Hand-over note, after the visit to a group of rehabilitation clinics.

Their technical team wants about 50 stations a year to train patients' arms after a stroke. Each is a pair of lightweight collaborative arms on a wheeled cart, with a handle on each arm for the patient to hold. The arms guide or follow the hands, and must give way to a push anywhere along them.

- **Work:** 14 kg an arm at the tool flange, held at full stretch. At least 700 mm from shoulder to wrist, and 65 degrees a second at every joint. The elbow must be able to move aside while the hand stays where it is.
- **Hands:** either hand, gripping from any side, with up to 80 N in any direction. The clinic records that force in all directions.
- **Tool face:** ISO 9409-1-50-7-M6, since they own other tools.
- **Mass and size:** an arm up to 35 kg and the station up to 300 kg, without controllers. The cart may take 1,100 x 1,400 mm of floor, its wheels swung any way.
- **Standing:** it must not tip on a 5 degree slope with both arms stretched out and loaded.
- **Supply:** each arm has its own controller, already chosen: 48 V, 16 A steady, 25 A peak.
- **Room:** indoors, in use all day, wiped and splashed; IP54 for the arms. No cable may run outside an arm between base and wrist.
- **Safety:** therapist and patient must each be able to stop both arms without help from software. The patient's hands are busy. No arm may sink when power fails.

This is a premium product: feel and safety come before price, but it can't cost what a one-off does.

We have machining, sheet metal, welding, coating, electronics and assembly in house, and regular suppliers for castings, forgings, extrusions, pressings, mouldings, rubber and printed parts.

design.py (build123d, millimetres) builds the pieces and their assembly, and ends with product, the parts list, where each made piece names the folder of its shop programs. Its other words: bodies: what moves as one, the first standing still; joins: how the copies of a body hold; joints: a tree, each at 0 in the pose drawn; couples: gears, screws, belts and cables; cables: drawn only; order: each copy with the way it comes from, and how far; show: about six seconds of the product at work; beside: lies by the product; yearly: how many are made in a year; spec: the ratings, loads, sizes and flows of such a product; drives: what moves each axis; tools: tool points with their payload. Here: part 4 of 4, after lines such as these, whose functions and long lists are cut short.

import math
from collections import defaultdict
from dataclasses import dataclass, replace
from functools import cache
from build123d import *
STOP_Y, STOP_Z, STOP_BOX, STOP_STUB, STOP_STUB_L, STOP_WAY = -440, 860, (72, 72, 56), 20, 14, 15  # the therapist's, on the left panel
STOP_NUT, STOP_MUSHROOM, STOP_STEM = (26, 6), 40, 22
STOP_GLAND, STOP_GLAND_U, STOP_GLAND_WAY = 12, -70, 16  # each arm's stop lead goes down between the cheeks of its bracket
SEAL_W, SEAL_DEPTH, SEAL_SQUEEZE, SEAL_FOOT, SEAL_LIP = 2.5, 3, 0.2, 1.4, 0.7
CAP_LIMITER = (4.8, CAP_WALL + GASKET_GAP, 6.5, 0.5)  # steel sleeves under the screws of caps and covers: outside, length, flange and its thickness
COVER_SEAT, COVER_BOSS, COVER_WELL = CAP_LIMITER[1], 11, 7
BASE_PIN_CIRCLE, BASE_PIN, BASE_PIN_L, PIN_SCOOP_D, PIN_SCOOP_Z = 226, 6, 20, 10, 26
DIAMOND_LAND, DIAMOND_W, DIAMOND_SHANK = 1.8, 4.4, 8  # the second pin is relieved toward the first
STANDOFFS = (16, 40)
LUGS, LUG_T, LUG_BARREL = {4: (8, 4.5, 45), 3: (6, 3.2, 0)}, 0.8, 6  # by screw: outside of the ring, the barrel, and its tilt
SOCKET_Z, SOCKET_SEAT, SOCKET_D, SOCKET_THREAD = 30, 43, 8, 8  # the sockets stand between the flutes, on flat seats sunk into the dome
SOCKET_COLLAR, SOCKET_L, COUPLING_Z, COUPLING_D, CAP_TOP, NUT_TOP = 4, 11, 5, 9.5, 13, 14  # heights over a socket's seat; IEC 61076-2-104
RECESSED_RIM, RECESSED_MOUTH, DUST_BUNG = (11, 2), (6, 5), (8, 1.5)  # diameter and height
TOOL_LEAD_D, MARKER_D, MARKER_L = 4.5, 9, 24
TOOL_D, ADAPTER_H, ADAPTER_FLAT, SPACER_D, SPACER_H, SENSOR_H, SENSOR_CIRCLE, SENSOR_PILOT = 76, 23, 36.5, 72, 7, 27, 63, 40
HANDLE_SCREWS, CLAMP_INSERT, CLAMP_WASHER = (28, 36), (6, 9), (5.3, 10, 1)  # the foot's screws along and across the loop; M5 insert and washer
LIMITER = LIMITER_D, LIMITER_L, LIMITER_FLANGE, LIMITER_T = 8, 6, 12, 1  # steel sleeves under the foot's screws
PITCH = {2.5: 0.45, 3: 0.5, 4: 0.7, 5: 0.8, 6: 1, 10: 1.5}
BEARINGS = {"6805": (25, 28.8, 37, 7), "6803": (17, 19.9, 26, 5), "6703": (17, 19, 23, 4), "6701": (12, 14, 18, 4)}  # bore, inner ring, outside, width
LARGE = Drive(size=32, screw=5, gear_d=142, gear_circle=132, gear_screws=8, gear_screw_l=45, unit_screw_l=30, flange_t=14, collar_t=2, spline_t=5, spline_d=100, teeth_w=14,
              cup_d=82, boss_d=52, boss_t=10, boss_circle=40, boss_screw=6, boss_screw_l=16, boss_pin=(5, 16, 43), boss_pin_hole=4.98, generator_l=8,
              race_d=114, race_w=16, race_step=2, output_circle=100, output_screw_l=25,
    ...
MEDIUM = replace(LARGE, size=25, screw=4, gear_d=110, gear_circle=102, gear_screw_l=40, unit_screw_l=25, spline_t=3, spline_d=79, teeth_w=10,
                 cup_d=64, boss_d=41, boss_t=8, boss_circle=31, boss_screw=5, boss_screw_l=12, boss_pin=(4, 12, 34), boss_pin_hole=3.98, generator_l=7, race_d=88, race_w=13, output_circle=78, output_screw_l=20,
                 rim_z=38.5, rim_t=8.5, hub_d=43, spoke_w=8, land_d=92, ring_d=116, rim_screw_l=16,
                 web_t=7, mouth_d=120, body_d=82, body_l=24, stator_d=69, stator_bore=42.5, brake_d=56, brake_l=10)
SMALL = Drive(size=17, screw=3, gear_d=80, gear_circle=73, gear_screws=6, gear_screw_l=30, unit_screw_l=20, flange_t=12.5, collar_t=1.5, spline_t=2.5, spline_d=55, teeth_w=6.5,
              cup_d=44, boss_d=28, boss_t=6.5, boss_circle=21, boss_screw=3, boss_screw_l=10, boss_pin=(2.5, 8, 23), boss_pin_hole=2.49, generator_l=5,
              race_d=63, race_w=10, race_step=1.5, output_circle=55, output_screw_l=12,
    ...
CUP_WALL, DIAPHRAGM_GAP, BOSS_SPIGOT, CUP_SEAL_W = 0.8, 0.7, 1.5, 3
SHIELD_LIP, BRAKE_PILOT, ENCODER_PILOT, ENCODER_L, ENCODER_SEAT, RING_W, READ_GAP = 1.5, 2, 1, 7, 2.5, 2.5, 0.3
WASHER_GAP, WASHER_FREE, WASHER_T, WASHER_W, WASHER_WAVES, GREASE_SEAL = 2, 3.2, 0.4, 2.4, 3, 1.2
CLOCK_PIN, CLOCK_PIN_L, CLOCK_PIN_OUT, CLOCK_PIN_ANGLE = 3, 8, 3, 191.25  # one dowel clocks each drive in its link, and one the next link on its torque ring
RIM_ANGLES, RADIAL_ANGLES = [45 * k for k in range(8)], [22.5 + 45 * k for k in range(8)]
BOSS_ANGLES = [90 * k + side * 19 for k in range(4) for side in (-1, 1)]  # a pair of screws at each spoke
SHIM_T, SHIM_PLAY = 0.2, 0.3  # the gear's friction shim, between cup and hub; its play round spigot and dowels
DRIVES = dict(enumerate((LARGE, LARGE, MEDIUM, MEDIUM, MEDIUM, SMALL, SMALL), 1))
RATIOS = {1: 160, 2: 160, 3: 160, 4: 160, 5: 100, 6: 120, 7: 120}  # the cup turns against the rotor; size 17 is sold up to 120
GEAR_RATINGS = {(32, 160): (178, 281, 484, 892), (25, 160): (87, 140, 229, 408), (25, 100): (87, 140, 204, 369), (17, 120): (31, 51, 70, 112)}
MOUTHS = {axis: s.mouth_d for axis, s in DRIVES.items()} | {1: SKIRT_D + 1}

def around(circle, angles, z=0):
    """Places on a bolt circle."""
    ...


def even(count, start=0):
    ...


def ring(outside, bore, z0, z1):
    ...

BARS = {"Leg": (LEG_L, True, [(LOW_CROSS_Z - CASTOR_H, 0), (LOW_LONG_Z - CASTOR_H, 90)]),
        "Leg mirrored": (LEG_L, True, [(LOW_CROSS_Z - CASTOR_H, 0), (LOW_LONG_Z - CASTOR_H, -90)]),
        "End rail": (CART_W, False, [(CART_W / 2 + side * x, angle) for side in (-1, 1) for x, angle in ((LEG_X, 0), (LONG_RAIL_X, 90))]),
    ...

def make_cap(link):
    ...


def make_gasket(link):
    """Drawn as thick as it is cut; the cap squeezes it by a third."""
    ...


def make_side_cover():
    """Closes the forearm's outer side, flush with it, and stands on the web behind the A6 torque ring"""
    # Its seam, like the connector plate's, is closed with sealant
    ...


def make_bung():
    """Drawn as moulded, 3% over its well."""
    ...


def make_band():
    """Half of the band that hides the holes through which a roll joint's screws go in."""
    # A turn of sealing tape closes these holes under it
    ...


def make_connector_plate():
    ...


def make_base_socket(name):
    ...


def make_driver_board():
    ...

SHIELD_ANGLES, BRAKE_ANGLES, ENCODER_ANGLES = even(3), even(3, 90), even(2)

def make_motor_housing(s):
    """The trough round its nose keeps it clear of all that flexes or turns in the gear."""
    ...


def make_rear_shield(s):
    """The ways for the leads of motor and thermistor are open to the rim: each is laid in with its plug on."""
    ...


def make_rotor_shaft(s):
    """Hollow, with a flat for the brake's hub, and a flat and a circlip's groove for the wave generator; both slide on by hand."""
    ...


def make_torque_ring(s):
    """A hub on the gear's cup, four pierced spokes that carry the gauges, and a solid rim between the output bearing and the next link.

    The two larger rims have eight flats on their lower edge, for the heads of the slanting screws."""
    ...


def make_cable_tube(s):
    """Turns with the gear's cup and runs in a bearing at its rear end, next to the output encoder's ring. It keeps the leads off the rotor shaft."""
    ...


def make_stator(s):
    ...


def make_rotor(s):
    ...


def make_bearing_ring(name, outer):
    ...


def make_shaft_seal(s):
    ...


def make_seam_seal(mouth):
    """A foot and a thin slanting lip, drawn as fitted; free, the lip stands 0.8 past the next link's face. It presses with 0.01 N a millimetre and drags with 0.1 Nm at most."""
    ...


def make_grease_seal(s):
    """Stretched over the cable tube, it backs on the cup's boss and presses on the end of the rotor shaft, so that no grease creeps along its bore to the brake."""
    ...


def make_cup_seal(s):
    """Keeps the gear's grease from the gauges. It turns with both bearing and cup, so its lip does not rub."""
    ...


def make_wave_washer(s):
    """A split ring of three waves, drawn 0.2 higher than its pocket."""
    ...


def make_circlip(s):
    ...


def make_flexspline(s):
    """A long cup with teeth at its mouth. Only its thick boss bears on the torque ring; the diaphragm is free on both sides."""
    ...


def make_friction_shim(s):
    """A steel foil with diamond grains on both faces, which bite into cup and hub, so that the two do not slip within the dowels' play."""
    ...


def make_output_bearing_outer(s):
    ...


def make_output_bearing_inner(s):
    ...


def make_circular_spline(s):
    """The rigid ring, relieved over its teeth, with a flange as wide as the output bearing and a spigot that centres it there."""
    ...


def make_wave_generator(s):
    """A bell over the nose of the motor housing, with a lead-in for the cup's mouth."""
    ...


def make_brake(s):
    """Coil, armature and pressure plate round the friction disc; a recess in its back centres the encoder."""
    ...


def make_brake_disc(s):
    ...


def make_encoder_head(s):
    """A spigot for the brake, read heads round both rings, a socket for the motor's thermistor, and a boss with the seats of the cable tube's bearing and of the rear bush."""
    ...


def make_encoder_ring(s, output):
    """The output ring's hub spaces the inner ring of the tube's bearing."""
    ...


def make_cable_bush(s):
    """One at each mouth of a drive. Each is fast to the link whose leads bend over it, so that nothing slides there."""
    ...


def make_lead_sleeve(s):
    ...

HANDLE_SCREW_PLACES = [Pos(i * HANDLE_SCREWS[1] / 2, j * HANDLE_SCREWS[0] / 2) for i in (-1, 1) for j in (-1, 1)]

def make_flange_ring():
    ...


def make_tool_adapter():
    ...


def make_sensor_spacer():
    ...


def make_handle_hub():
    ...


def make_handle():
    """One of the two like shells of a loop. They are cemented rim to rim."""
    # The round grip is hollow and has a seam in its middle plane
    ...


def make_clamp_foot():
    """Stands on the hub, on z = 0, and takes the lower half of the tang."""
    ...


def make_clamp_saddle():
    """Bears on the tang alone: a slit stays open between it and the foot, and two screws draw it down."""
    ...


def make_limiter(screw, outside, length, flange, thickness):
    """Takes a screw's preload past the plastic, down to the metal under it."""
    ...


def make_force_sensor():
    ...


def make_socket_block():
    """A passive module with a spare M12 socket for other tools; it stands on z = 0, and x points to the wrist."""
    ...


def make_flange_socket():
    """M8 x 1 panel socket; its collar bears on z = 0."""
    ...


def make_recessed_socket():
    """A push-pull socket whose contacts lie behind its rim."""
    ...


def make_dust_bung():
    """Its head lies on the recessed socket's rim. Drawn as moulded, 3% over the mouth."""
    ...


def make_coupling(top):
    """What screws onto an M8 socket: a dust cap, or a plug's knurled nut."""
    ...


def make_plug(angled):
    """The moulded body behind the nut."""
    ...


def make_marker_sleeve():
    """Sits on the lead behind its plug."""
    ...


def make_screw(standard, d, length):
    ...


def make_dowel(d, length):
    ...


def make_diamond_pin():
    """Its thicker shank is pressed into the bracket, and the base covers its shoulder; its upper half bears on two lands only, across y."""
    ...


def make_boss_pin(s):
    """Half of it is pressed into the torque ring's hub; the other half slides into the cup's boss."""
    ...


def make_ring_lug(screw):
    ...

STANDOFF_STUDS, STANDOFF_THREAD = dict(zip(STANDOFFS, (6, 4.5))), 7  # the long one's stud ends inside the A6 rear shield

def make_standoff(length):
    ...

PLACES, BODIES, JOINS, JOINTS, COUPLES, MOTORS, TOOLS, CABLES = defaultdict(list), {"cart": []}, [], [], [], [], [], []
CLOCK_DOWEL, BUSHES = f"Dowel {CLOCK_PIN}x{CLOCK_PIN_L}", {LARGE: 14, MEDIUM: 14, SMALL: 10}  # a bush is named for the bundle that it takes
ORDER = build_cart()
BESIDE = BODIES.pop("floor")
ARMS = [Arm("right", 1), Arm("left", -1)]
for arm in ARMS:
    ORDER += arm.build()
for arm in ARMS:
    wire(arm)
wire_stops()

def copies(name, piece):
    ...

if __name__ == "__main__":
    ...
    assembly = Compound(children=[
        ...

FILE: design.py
        *copies("Circlip 24", make_circlip(LARGE)),  # Circlip 24
        *copies("Bearing outer ring 6703", make_bearing_ring("6703", True)),  # Bearing outer ring 6703
        *copies("Bearing inner ring 6703", make_bearing_ring("6703", False)),  # Bearing inner ring 6703
        *copies("Seam seal 161", make_seam_seal(161)),  # Seam seal 161
        *copies("Connector plate", make_connector_plate()),  # Connector plate
        *copies("Base socket", make_base_socket("Base socket")),  # Base socket
        *copies("Data socket", make_base_socket("Data socket")),  # Data socket
        *copies("Stop socket", make_flange_socket()),  # Stop socket
        *copies("Stop plug", make_plug(True)),  # Stop plug
        *copies("Stop plug nut", make_coupling(NUT_TOP)),  # Stop plug nut
        *copies("Ring lug M4", make_ring_lug(4)),  # Ring lug M4
        *copies("Ring lug M3", make_ring_lug(3)),  # Ring lug M3
        *copies("Driver board", make_driver_board()),  # Driver board
        *copies("Seam seal 150", make_seam_seal(150)),  # Seam seal 150
        *copies("Seam seal 120", make_seam_seal(120)),  # Seam seal 120
        *copies("Motor housing 25", make_motor_housing(MEDIUM)),  # Motor housing 25
        *copies("Stator 25", make_stator(MEDIUM)),  # Stator 25
        *copies("Rear shield 25", make_rear_shield(MEDIUM)),  # Rear shield 25
        *copies("Rotor shaft 25", make_rotor_shaft(MEDIUM)),  # Rotor shaft 25
        *copies("Rotor 25", make_rotor(MEDIUM)),  # Rotor 25
        *copies("Brake 25", make_brake(MEDIUM)),  # Brake 25
        *copies("Brake disc 25", make_brake_disc(MEDIUM)),  # Brake disc 25
        *copies("Encoder head 25", make_encoder_head(MEDIUM)),  # Encoder head 25
        *copies("Motor encoder ring 25", make_encoder_ring(MEDIUM, False)),  # Motor encoder ring 25
        *copies("Output encoder ring 25", make_encoder_ring(MEDIUM, True)),  # Output encoder ring 25
        *copies("Flexspline 25", make_flexspline(MEDIUM)),  # Flexspline 25
        *copies("Circular spline 25", make_circular_spline(MEDIUM)),  # Circular spline 25
        *copies("Wave generator 25", make_wave_generator(MEDIUM)),  # Wave generator 25
        *copies("Output bearing outer ring 25", make_output_bearing_outer(MEDIUM)),  # Output bearing outer ring 25
        *copies("Output bearing inner ring 25", make_output_bearing_inner(MEDIUM)),  # Output bearing inner ring 25
        *copies("Torque ring 25", make_torque_ring(MEDIUM)),  # Torque ring 25
        *copies("Friction shim 25", make_friction_shim(MEDIUM)),  # Friction shim 25
        *copies("Cable tube 25", make_cable_tube(MEDIUM)),  # Cable tube 25
        *copies("Cup seal 25", make_cup_seal(MEDIUM)),  # Cup seal 25
        *copies("Band", make_band()),  # Band
        *copies("Shoulder gasket", make_gasket(2)),  # Shoulder gasket
        *copies("Shoulder cap", make_cap(2)),  # Shoulder cap
        *copies("Flexspline 25 fast", make_flexspline(MEDIUM)),  # Flexspline 25 fast
        *copies("Circular spline 25 fast", make_circular_spline(MEDIUM)),  # Circular spline 25 fast
        *copies("Wave generator 25 fast", make_wave_generator(MEDIUM)),  # Wave generator 25 fast
        *copies("Elbow gasket", make_gasket(4)),  # Elbow gasket
        *copies("Elbow cap", make_cap(4)),  # Elbow cap
        *copies("Seam seal 88", make_seam_seal(88)),  # Seam seal 88
        *copies("Motor housing 17", make_motor_housing(SMALL)),  # Motor housing 17
        *copies("Stator 17", make_stator(SMALL)),  # Stator 17
        *copies("Rear shield 17", make_rear_shield(SMALL)),  # Rear shield 17
        *copies("Shaft seal 17", make_shaft_seal(SMALL)),  # Shaft seal 17
        *copies("Rotor shaft 17", make_rotor_shaft(SMALL)),  # Rotor shaft 17
        *copies("Rotor 17", make_rotor(SMALL)),  # Rotor 17
        *copies("Bearing outer ring 6803", make_bearing_ring("6803", True)),  # Bearing outer ring 6803
        *copies("Bearing inner ring 6803", make_bearing_ring("6803", False)),  # Bearing inner ring 6803
        *copies("Brake 17", make_brake(SMALL)),  # Brake 17
        *copies("Brake disc 17", make_brake_disc(SMALL)),  # Brake disc 17
        *copies("Encoder head 17", make_encoder_head(SMALL)),  # Encoder head 17
        *copies("Motor encoder ring 17", make_encoder_ring(SMALL, False)),  # Motor encoder ring 17
        *copies("Output encoder ring 17", make_encoder_ring(SMALL, True)),  # Output encoder ring 17
        *copies("Flexspline 17", make_flexspline(SMALL)),  # Flexspline 17
        *copies("Circular spline 17", make_circular_spline(SMALL)),  # Circular spline 17
        *copies("Wave generator 17", make_wave_generator(SMALL)),  # Wave generator 17
        *copies("Output bearing outer ring 17", make_output_bearing_outer(SMALL)),  # Output bearing outer ring 17
        *copies("Output bearing inner ring 17", make_output_bearing_inner(SMALL)),  # Output bearing inner ring 17
        *copies("Lead sleeve 3.5", make_lead_sleeve(SMALL)),  # Lead sleeve 3.5
        *copies("Wave washer 26", make_wave_washer(SMALL)),  # Wave washer 26
        *copies("Torque ring 17", make_torque_ring(SMALL)),  # Torque ring 17
        *copies("Friction shim 17", make_friction_shim(SMALL)),  # Friction shim 17
        *copies("Cable tube 17", make_cable_tube(SMALL)),  # Cable tube 17
        *copies("Cable bush 10", make_cable_bush(SMALL)),  # Cable bush 10
        *copies("Grease seal 12", make_grease_seal(SMALL)),  # Grease seal 12
        *copies("Cup seal 17", make_cup_seal(SMALL)),  # Cup seal 17
        *copies("Circlip 16", make_circlip(SMALL)),  # Circlip 16
        *copies("Bearing outer ring 6701", make_bearing_ring("6701", True)),  # Bearing outer ring 6701
        *copies("Bearing inner ring 6701", make_bearing_ring("6701", False)),  # Bearing inner ring 6701
        *copies("Side cover", make_side_cover()),  # Side cover
        *copies("Bung", make_bung()),  # Bung
        *copies("Wrist gasket", make_gasket(6)),  # Wrist gasket
        *copies("Wrist cap", make_cap(6)),  # Wrist cap
        *copies("Flange ring", make_flange_ring()),  # Flange ring
        *copies("Marker sleeve", make_marker_sleeve()),  # Marker sleeve
        *copies("Flange socket", make_flange_socket()),  # Flange socket
        *copies("Socket cap", make_coupling(CAP_TOP)),  # Socket cap
        *copies("Recessed socket", make_recessed_socket()),  # Recessed socket
        *copies("Dust bung", make_dust_bung()),  # Dust bung
        *copies("Angled plug nut", make_coupling(NUT_TOP)),  # Angled plug nut
        *copies("Angled plug", make_plug(True)),  # Angled plug
        *copies("Tool adapter", make_tool_adapter()),  # Tool adapter
        *copies("Socket block", make_socket_block()),  # Socket block
        *copies("Sensor spacer", make_sensor_spacer()),  # Sensor spacer
        *copies("Force sensor", make_force_sensor()),  # Force sensor
        *copies("Handle hub", make_handle_hub()),  # Handle hub
        *copies("Handle", make_handle()),  # Handle
        *copies("Clamp foot", make_clamp_foot()),  # Clamp foot
        *copies("Clamp saddle", make_clamp_saddle()),  # Clamp saddle
        *copies("Clamp insert", ring(CLAMP_INSERT[0], 5, -CLAMP_INSERT[1], 0)),  # Clamp insert
        *copies("Clamp washer", ring(CLAMP_WASHER[1], CLAMP_WASHER[0], 0, CLAMP_WASHER[2])),  # Clamp washer
        *copies("Compression limiter", make_limiter(5, *LIMITER)),  # Compression limiter
        *copies("Cap limiter", make_limiter(3, *CAP_LIMITER)),  # Cap limiter
        *copies("Straight plug", make_plug(False)),  # Straight plug
        *copies("Straight plug nut", make_coupling(NUT_TOP)),  # Straight plug nut
        *copies("Dowel 6x12", make_dowel(6, 12)),  # Dowel 6x12
        *copies("Dowel 6x20", make_dowel(BASE_PIN, BASE_PIN_L)),  # Dowel 6x20
        *copies("Diamond pin", make_diamond_pin()),  # Diamond pin
        *copies("Dowel 3x8", make_dowel(CLOCK_PIN, CLOCK_PIN_L)),  # Dowel 3x8
        *copies("Hardened dowel 5x16", make_boss_pin(LARGE)),  # Hardened dowel 5x16
        *copies("Hardened dowel 4x12", make_boss_pin(MEDIUM)),  # Hardened dowel 4x12
        *copies("Hardened dowel 2.5x8", make_boss_pin(SMALL)),  # Hardened dowel 2.5x8
        *copies("Bright screw M3x8", make_screw("ISO4762", 3, 8)),  # Bright screw M3x8
        *copies("Bright screw M3x10", make_screw("ISO4762", 3, 10)),  # Bright screw M3x10
        *copies("Screw M10x25", make_screw("ISO4762", 10, 25)),  # Screw M10x25
        *copies("Screw M10x30", make_screw("ISO4762", 10, 30)),  # Screw M10x30
        *copies("Screw M10x45", make_screw("ISO4762", 10, 45)),  # Screw M10x45
        *copies("Screw M2.5x10", make_screw("ISO4762", 2.5, 10)),  # Screw M2.5x10
        *copies("Screw M2.5x12", make_screw("ISO4762", 2.5, 12)),  # Screw M2.5x12
        *copies("Screw M2.5x20", make_screw("ISO4762", 2.5, 20)),  # Screw M2.5x20
        *copies("Screw M2.5x8", make_screw("ISO4762", 2.5, 8)),  # Screw M2.5x8
        *copies("Screw M3x10", make_screw("ISO4762", 3, 10)),  # Screw M3x10
        *copies("Screw M3x12", make_screw("ISO4762", 3, 12)),  # Screw M3x12
        *copies("Screw M3x20", make_screw("ISO4762", 3, 20)),  # Screw M3x20
        *copies("Screw M3x25", make_screw("ISO4762", 3, 25)),  # Screw M3x25
        *copies("Screw M3x30", make_screw("ISO4762", 3, 30)),  # Screw M3x30
        *copies("Screw M3x6", make_screw("ISO4762", 3, 6)),  # Screw M3x6
        *copies("Screw M4x8", make_screw("ISO4762", 4, 8)),  # Screw M4x8
        *copies("Screw M4x12", make_screw("ISO4762", 4, 12)),  # Screw M4x12
        *copies("Screw M4x16", make_screw("ISO4762", 4, 16)),  # Screw M4x16
        *copies("Screw M4x20", make_screw("ISO4762", 4, 20)),  # Screw M4x20
        *copies("Screw M4x25", make_screw("ISO4762", 4, 25)),  # Screw M4x25
        *copies("Screw M4x40", make_screw("ISO4762", 4, 40)),  # Screw M4x40
        *copies("Screw M5x12", make_screw("ISO4762", 5, 12)),  # Screw M5x12
        *copies("Screw M5x16", make_screw("ISO4762", 5, 16)),  # Screw M5x16
        *copies("Screw M5x20", make_screw("ISO4762", 5, 20)),  # Screw M5x20
        *copies("Screw M5x25", make_screw("ISO4762", 5, 25)),  # Screw M5x25
        *copies("Screw M5x30", make_screw("ISO4762", 5, 30)),  # Screw M5x30
        *copies("Screw M5x35", make_screw("ISO4762", 5, 35)),  # Screw M5x35
        *copies("Screw M5x45", make_screw("ISO4762", 5, 45)),  # Screw M5x45
        *copies("Screw M6x16", make_screw("ISO4762", 6, 16)),  # Screw M6x16
        *copies("Screw M6x20", make_screw("ISO4762", 6, 20)),  # Screw M6x20
        *copies("Screw M6x25", make_screw("ISO4762", 6, 25)),  # Screw M6x25
        *copies("Standoff 16", make_standoff(16)),  # Standoff 16
        *copies("Standoff 40", make_standoff(40)),  # Standoff 40
        *copies("Sunk screw M2.5x8", make_screw("ISO10642", 2.5, 8)),  # Sunk screw M2.5x8
        *copies("Sunk screw M4x8", make_screw("ISO10642", 4, 8)),  # Sunk screw M4x8
        *copies("Sunk screw M6x20", make_screw("ISO10642", 6, 20)),  # Sunk screw M6x20
        *copies("Sunk screw M6x30", make_screw("ISO10642", 6, 30)),  # Sunk screw M6x30
        *copies("Sunk screw M6x40", make_screw("ISO10642", 6, 40)),  # Sunk screw M6x40
    ])


# ================================================================ product
def thread(d, z0, z1, x=0, y=0, male=False, pitch=None):
    return {"male": male, "d": d, "pitch": pitch or PITCH[d], "from": [round(x, 3), round(y, 3), z0], "to": [round(x, 3), round(y, 3), z1]}


def tapped(d, places, z0, z1):
    return [thread(d, z0, z1, p.position.X, p.position.Y) for p in places]


def made(name, material, finish):
    return {name: {"folder": name.lower().replace(" ", "_"), "material": material, "finish": finish}}


def bought(name, what, material, finish, grams, threads=None):
    return {name: {"bought": what, "material": material, "finish": finish, "grams": grams} | ({"threads": threads} if threads else {})}


SILVER, ORANGE, WHITE, CHARCOAL, ALLOY, STEEL = "#a4a9ad paint", "#c9561f plastic", "white paint", "#23272e plastic", "aluminium 6061-T6", "steel"
PIECES = {}
for name in BARS:
    PIECES |= made(name, "aluminium 6063-T6", "anodised aluminium")
for name in ("Top plate", "Shelf plate", "Weight plate", "Bracket foot", "Bracket slope", "Bracket cheek"):
    PIECES |= made(name, "mild steel S235", WHITE)
for name in ("Base", *[f"Link {k}" for k in range(1, 6)], "Wrist housing"):
    PIECES |= made(name, "aluminium A356", SILVER)  # heat-treated to T6 before machining
for name, material, finish in (("Front panel", "ABS", "white plastic"), ("Side panel", "ABS", "white plastic"), ("Stop panel", "ABS", "white plastic"),
                               ("Shoulder cap", "PC-ABS", ORANGE), ("Elbow cap", "PC-ABS", ORANGE),
                               ("Wrist cap", "PC-ABS", ORANGE), ("Side cover", "PA12", SILVER), ("Band", "aluminium 5052-H32", "#d5d8d6 paint"), ("Connector plate", ALLOY, "anodised aluminium"),
                               ("Driver board", "FR4", "green plastic"), ("Media flange", ALLOY, "polished aluminium"), ("Tool adapter", ALLOY, "anodised aluminium"),
                               ("Flange ring", "stainless steel 304", "stainless steel"),
                               ("Sensor spacer", ALLOY, "#1c1d20 anodised aluminium"), ("Handle hub", ALLOY, "#1c1d20 anodised aluminium"),
                               ("Handle", "PC-ABS", CHARCOAL), ("Clamp foot", "PA12", CHARCOAL), ("Clamp saddle", "PA12", CHARCOAL)):
    PIECES |= made(name, material, finish)
for name in ("Shoulder", "Elbow", "Wrist"):
    PIECES |= made(f"{name} gasket", "foam", "black rubber")
COUPLING, PANEL_THREAD = [thread(SOCKET_D, COUPLING_Z, SOCKET_L, pitch=1)], thread(SOCKET_D, 0, -SOCKET_THREAD, male=True, pitch=1)
M8_SOCKET = "M8 panel socket, 4 poles, 30 V 3 A", "brass", "nickel", 5, [PANEL_THREAD, thread(SOCKET_D, SOCKET_COLLAR, SOCKET_L, male=True, pitch=1)]
for name, what, finish, grams in (("Stop plug", "angled", "black plastic", 5), ("Angled plug", "angled", "#3fae6a plastic", 5), ("Straight plug", "straight", "#3fae6a plastic", 4)):
    PIECES |= bought(name, f"M8 {what} plug, 4 poles", "TPU", finish, grams) | bought(f"{name} nut", f"M8 {what} plug, 4 poles", "brass", "nickel", 3, COUPLING)
CASTOR = "braked swivel castor 75 mm, M10 stem, 150 kg"
STOP = "emergency stop switch in a box, latching mushroom button, 4 positively opening contacts, 24 V 2 A, with terminals and cord grip"
FOOT_SWITCH = "emergency stop foot switch with a weighted base, latching mushroom button, 4 positively opening contacts, 24 V 2 A, with cord grip"
PIECES |= (bought("Stop box", STOP, "PC", "#e8c31a plastic", 190, [thread(STOP_STUB, 0, -STOP_STUB_L, male=True, pitch=1.5)]) | bought("Stop button", STOP, "PA6", "#c0281e plastic", 25)
           | bought("Foot stop", FOOT_SWITCH, "zinc", "#e8c31a paint", 1100) | bought("Foot stop button", FOOT_SWITCH, "PA6", "#c0281e plastic", 70)
           | bought("Stop box nut", f"lock nut M{STOP_STUB} x 1.5", "PA6", "grey plastic", 2, [thread(STOP_STUB, 0, STOP_NUT[1], pitch=1.5)])
           | bought("Cable gland", f"cable gland M{STOP_GLAND} x 1.5, for 3 to 6.5", "PA6", "grey plastic", 4, [thread(STOP_GLAND, 0, -8, male=True, pitch=1.5)])
           | bought("Stop socket", *M8_SOCKET)
           | bought("Cap limiter", f"flanged compression limiter M3 x {CAP_LIMITER[1]}", "stainless steel", "stainless steel", 0.3))
for screw, (_, _, tilt) in LUGS.items():
    PIECES |= bought(f"Ring lug M{screw}", f"crimp ring terminal M{screw}" + f", bent {tilt} deg" * bool(tilt), "copper", "tin", round(screw ** 3 / 80, 1))

PIECES |= (bought("Castor stem", CASTOR, STEEL, "zinc steel", 70, [thread(10, 0, 18, male=True)]) | bought("Castor fork", CASTOR, STEEL, "zinc steel", 260)
           | bought("Castor wheel", CASTOR, "PA6", "grey plastic", 115) | bought("Slot nut", "slot nut 8, M6", STEEL, "zinc steel", 15, [thread(6, -0.8, -10.5)])
           | bought("Base socket", "M20 power panel socket, 2 poles and earth, 63 V 32 A", "brass", "nickel", 45, [thread(20, 0, -10, male=True, pitch=1)])
           | bought("Data socket", "M16 signal panel socket, 4 poles, shielded", "brass", "nickel", 28, [thread(16, 0, -10, male=True, pitch=1)])
           | bought("Diamond pin", f"diamond locating pin {BASE_PIN} x {BASE_PIN_L}, press-fit shank {DIAMOND_SHANK} p6, hardened and ground", STEEL, STEEL, 5)
           | bought("Compression limiter", f"flanged compression limiter M5 x {LIMITER_L}", STEEL, "zinc steel", 2)
           | {"Clamp insert": {"bought": f"INSERT M5x{CLAMP_INSERT[1]}"}, "Clamp washer": {"bought": "ISO7089 M5", "finish": "blackened steel"}}
           | bought("Flange socket", *M8_SOCKET) | bought("Socket cap", "M8 dust cap", "PA6", "black plastic", 0.5, COUPLING)
           | bought("Recessed socket", "flush push-pull panel socket, M8 x 1 mounting thread, 4 poles, 30 V 2 A", "brass", "nickel", 3, [PANEL_THREAD])
           | bought("Dust bung", f"dust bung {RECESSED_MOUTH[0]}", "TPE", "black rubber", 0.2) | bought("Socket block", "feed-through module with M12 socket", "aluminium", "aluminium", 30)
           | bought("Force sensor", "six-axis force and torque sensor 500 N 20 Nm, 12 V 2 W, RS-485", "aluminium", "aluminium", 300, tapped(5, HANDLE_SCREW_PLACES, SENSOR_H, SENSOR_H - 9))
           | bought("Marker sleeve", f"cable marker sleeve {TOOL_LEAD_D} x {MARKER_L}", "PVC", "#dfe2e6 plastic", 1)
           | bought("Bung", f"blanking plug {COVER_WELL}", "TPE", "#a4a9ad plastic", 0.2) | bought("Strain gauge", "foil strain gauge 1 kOhm", "polyimide", "#c98a2b plastic", 0.02))
for length in STANDOFFS:
    PIECES |= bought(f"Standoff {length}", f"hexagon spacer M3 x {length}, male and female", "brass", "nickel", round(0.16 * length, 1),
                     [thread(3, 0, -STANDOFF_STUDS[length], male=True), thread(3, length, length - STANDOFF_THREAD)])
for mouth in set(MOUTHS.values()):
    PIECES |= bought(f"Seam seal {mouth}", f"low-friction axial lip seal {mouth} x {mouth + 2 * SEAL_W:g}, PTFE-coated", "rubber NBR", "black rubber", round(mouth / 45))
for s in (LARGE, SMALL):
    bore, _, outside, width = BEARINGS[s.tube_bearing]
    for side, share in (("outer", 0.15), ("inner", 0.09)):
        PIECES |= {f"Bearing {side} ring {s.bearing}": {"bought": f"BEARING {s.bearing}"}}
        PIECES |= bought(f"Bearing {side} ring {s.tube_bearing}", f"thin-section ball bearing {s.tube_bearing}, {bore} x {outside} x {width}", STEEL, STEEL, round(share * bore, 1))
# Ratings of motor and brake; grams of stator, rotor, cup, rigid ring, generator, bearing rings, brake, disc, and both encoder rings.
CATALOGUE = {LARGE: ("85 mm, 48 V, 2500 rpm, 2.3 Nm, 11 A rms rated, 15 A peak", "3.5 Nm, 48 V 9 W", (450, 130, 205, 580, 250, 620, 520, 270, 30, 6, 9)),
             MEDIUM: ("69 mm, 48 V, 2900 rpm, 1.25 Nm, 7 A rms rated, 9 A peak", "1.8 Nm, 48 V 7 W", (270, 60, 105, 260, 150, 300, 250, 130, 18, 6, 9)),
             SMALL: ("50 mm, 48 V, 4000 rpm, 0.39 Nm, 4 A rms rated, 5 A peak", "0.4 Nm, 48 V 4 W", (92, 27, 46, 115, 55, 135, 95, 55, 9, 3.5, 4.5))}
for s, (motor, brake, grams) in CATALOGUE.items():
    n, motor, brake = s.size, f"frameless servo motor {motor}, with thermistor", f"spring-applied brake {brake}"
    races, scale_d, (pin, pin_l, _) = f"sealed crossed roller bearing {s.window_d} x {s.gear_d}", s.encoder_bore - 2 * READ_GAP, s.boss_pin
    PIECES |= (made(f"Motor housing {n}", ALLOY, "aluminium") | made(f"Rear shield {n}", ALLOY, "aluminium") | made(f"Rotor shaft {n}", "alloy steel 42CrMo4", STEEL)
               | made(f"Torque ring {n}", "aluminium 7075-T6", "aluminium") | made(f"Cable tube {n}", ALLOY, "aluminium")
               | bought(f"Stator {n}", motor, STEEL, "copper", grams[0]) | bought(f"Rotor {n}", motor, STEEL, "blackened steel", grams[1])
               | bought(f"Output bearing outer ring {n}", races, STEEL, STEEL, grams[5], tapped(s.screw, around(s.gear_circle, even(s.gear_screws)), s.race_z, s.race_top) * (s is LARGE))
               | bought(f"Output bearing inner ring {n}", races, STEEL, STEEL, grams[6], tapped(s.screw, around(s.output_circle, RADIAL_ANGLES), s.output_z, s.race_z + 0.5))
               | bought(f"Brake {n}", brake, STEEL, "blackened steel", grams[7], tapped(2.5, around(s.encoder_circle, ENCODER_ANGLES), s.brake_z, s.brake_z + 4.5))
               | bought(f"Brake disc {n}", brake, STEEL, STEEL, grams[8])
               | bought(f"Encoder head {n}", f"dual absolute encoder {s.encoder_d}, two opposed read heads a ring, 20 bit, 5 V, with a keyed socket that passes a thermistor on", "aluminium", "black paint", 14)
               | bought(f"Motor encoder ring {n}", f"magnetic scale ring {s.stub_d} x {scale_d:g}", STEEL, STEEL, grams[9])
               | bought(f"Output encoder ring {n}", f"magnetic scale ring {s.tube_seat} x {scale_d:g}", STEEL, STEEL, grams[10])
               | bought(f"Cable bush {BUSHES[s]}", f"flanged cable bush {s.tube_bore} x {s.bush_d}", "PA6", "white plastic", 0.4)
               | bought(f"Lead sleeve {s.lead_hole}", f"slit silicone grommet sleeve {s.lead_hole}", "silicone", "black rubber", 0.05)
               | bought(f"Grease seal {s.tube_seat}", f"axial lip seal for shaft {s.tube_d}", "rubber FKM", "black rubber", 0.2)
               | bought(f"Cup seal {n}", f"lip seal {s.cup_d} x {s.window_d} x {CUP_SEAL_W}", "rubber NBR", "black rubber", 1)
               | bought(f"Hardened dowel {pin}x{pin_l}", f"hardened and ground dowel pin ISO 8734, {pin} m6 x {pin_l}", "bearing steel 100Cr6", STEEL, round(pin ** 2 * pin_l / 165, 1))
               | bought(f"Friction shim {n}", f"diamond-coated friction shim for the cup of a size {n} gear, {SHIM_T} thick, static friction 0.5", STEEL, "nickel", round(s.boss_d ** 2 / 1200, 1))
               | bought(f"Circlip {s.stub_d}", f"circlip DIN 471, shaft {s.stub_d}", "spring steel", "blackened steel", round(s.stub_d ** 2 / 300, 1))
               | bought(f"Wave washer {s.bearing_d}", f"wave spring washer for bearing {s.bearing}, {WASHER_FREE} free, 70 N at {WASHER_GAP}", "spring steel", "blackened steel", round(s.bearing_d / 50, 1))
               | bought(f"Shaft seal {s.journal}", f"rotary shaft seal {s.journal} x {s.seal[0]} x {s.seal[1]}", "rubber NBR", "black rubber", s.seal[1] - 2))
    for springy in (f"Wave washer {s.bearing_d}", f"Circlip {s.stub_d}"):
        PIECES[springy]["flexible"] = True
for axis, s in DRIVES.items():
    gear, (cup, spline, generator) = f"{s.size} fast" if axis == 5 else s.size, CATALOGUE[s][2][2:5]
    rated, average, peak, momentary = GEAR_RATINGS[s.size, RATIOS[axis]]
    reducer = (f"strain wave reducer, high-torque long cup with large bore and dowel holes, flanged rigid ring, size {s.size}, ratio {RATIOS[axis]}, "
               f"{rated} Nm rated, {average} Nm highest average, {peak} Nm repeated peak, {momentary} Nm momentary")
    PIECES |= (bought(f"Flexspline {gear}", reducer, STEEL, STEEL, cup, tapped(s.boss_screw, around(s.boss_circle, BOSS_ANGLES), s.rim_z, s.boss_z))
               | bought(f"Circular spline {gear}", reducer, STEEL, STEEL, spline) | bought(f"Wave generator {gear}", reducer, STEEL, STEEL, generator))
for name in PLACES:
    for kind, standard in (("Screw ", "ISO4762 "), ("Bright screw ", "ISO4762 "), ("Sunk screw ", "ISO10642 "), ("Dowel ", "ISO2338 ")):
        if name.startswith(kind):
            PIECES[name] = {"bought": name.replace(kind, standard)}
for name in ("Bright screw M3x8", "Bright screw M3x10", "Screw M2.5x20", "Sunk screw M2.5x8", "Sunk screw M4x8"):
    PIECES[name]["finish"] = "stainless steel"

EXERCISE = [((25, 15, 25, 25, -30, -35, 30), 2), ((12, -22, -20, -45, 30, -60, -150), 2), ((0, 0, 0, 0, 0, 0, 0), 2)]
SHOW = [{"move": {f"{arm.name} A{axis}": angle * (-1 if axis in (1, 3, 5) and arm.name == "left" else 1) for arm in ARMS for axis, angle in enumerate(angles, 1)}, "seconds": seconds}
        for angles, seconds in EXERCISE]

product = {
    "name": "Two-arm rehabilitation station",
    "yearly": 50,
    "pieces": PIECES,
    "bodies": BODIES,
    "beside": BESIDE,
    "joins": JOINS,
    # The controller keeps the axes in their ranges and the handles off the cart. Each castor's brake is inside it
    "joints": JOINTS,
    "couples": COUPLES,
    "drives": MOTORS,
    "tools": TOOLS,
    # Each arm has its own controller, which is left out; it holds the mains, a slow 16 A fuse and the brake resistor, and ties the 48 V supply's minus to earth.
    # It shares the supply among the axes: A1 and A2 at rated torque and full speed, with all brakes released, take 23 A.
    #   +48 V, 16 A steady and 25 A peak, comes in at the base socket, and goes on from board to board by the "bus" leads:
    #     1.5 mm2 and XT30 plugs as far as the A5 board, then through its 7 A fuse (J10) and 0.5 mm2 to the wrist.
    #   Earth comes in at the base socket's third pin. The green and yellow "earth" leads take it to the base's earth screw, and on through each joint to that of the next link
    #     and of the flange: 1.5 mm2, and 0.75 behind the 7 A fuse. It passes no board and no bearing; a live core that touches metal blows its fuse.
    #   CAN FD (5 Mbit/s, 1 kHz for all axes) and two 24 V stop channels come in at the data socket, and go on by the "link" leads (J8, J9); the A7 board terminates them.
    #   Between the data socket's pins and the first "link" lead, the "stop" lead takes both channels out to the stop socket and back.
    #     From there four cores of each arm go to the stop box, and eight on to the foot stop. Each has a contact in both channels of both arms, and the two lie in series.
    # Each driver board makes +12 V 0.6 A for its gates and the tool, +5 V 0.15 A for the encoder and +3.3 V 0.1 A for logic and gauges.
    # On the board of its own axis, each
    #   motor (15 A peak at A1 and A2, 9 A at A3 to A5, 5 A at A6 and A7) hangs on the bridge at J3, by its "motor" lead;
    #   brake (48 V, 0.2 A at most) on the fuse and three switches in series at J4, by its "brake" lead;
    #   torque ring (two bridges of four gauges) on the 2 kHz converter at J5, by its "gauge" lead;
    #   pair of encoders on J6, by its "encoder" lead;
    #   thermistor on pins 7 and 8 of J6, by its "thermistor" lead to the encoder head's socket and two cores of the "encoder" lead.
    # The force sensor has 12 V, fused at 0.375 A, and RS-485 from J7 of the A7 board, by the "tool" lead, a flange socket and the free loop.
    # Either stop button, a pulled plug or a broken core opens the stop channels of both arms or of its own. Each channel alone shuts the bridges off and cuts the brakes' current, without software.
    # The gauges' own wiring, the leads to the five spare flange sockets and the ties that hold each lead to its standoffs are left out
    "cables": CABLES,
    "order": ORDER,
    "show": SHOW,
    # Two arms of 33 kg; cart, shelf, brackets and tools are an estimate.
    "spec": {"grams": 2 * 33000 + 224000, "volts": 48},
}
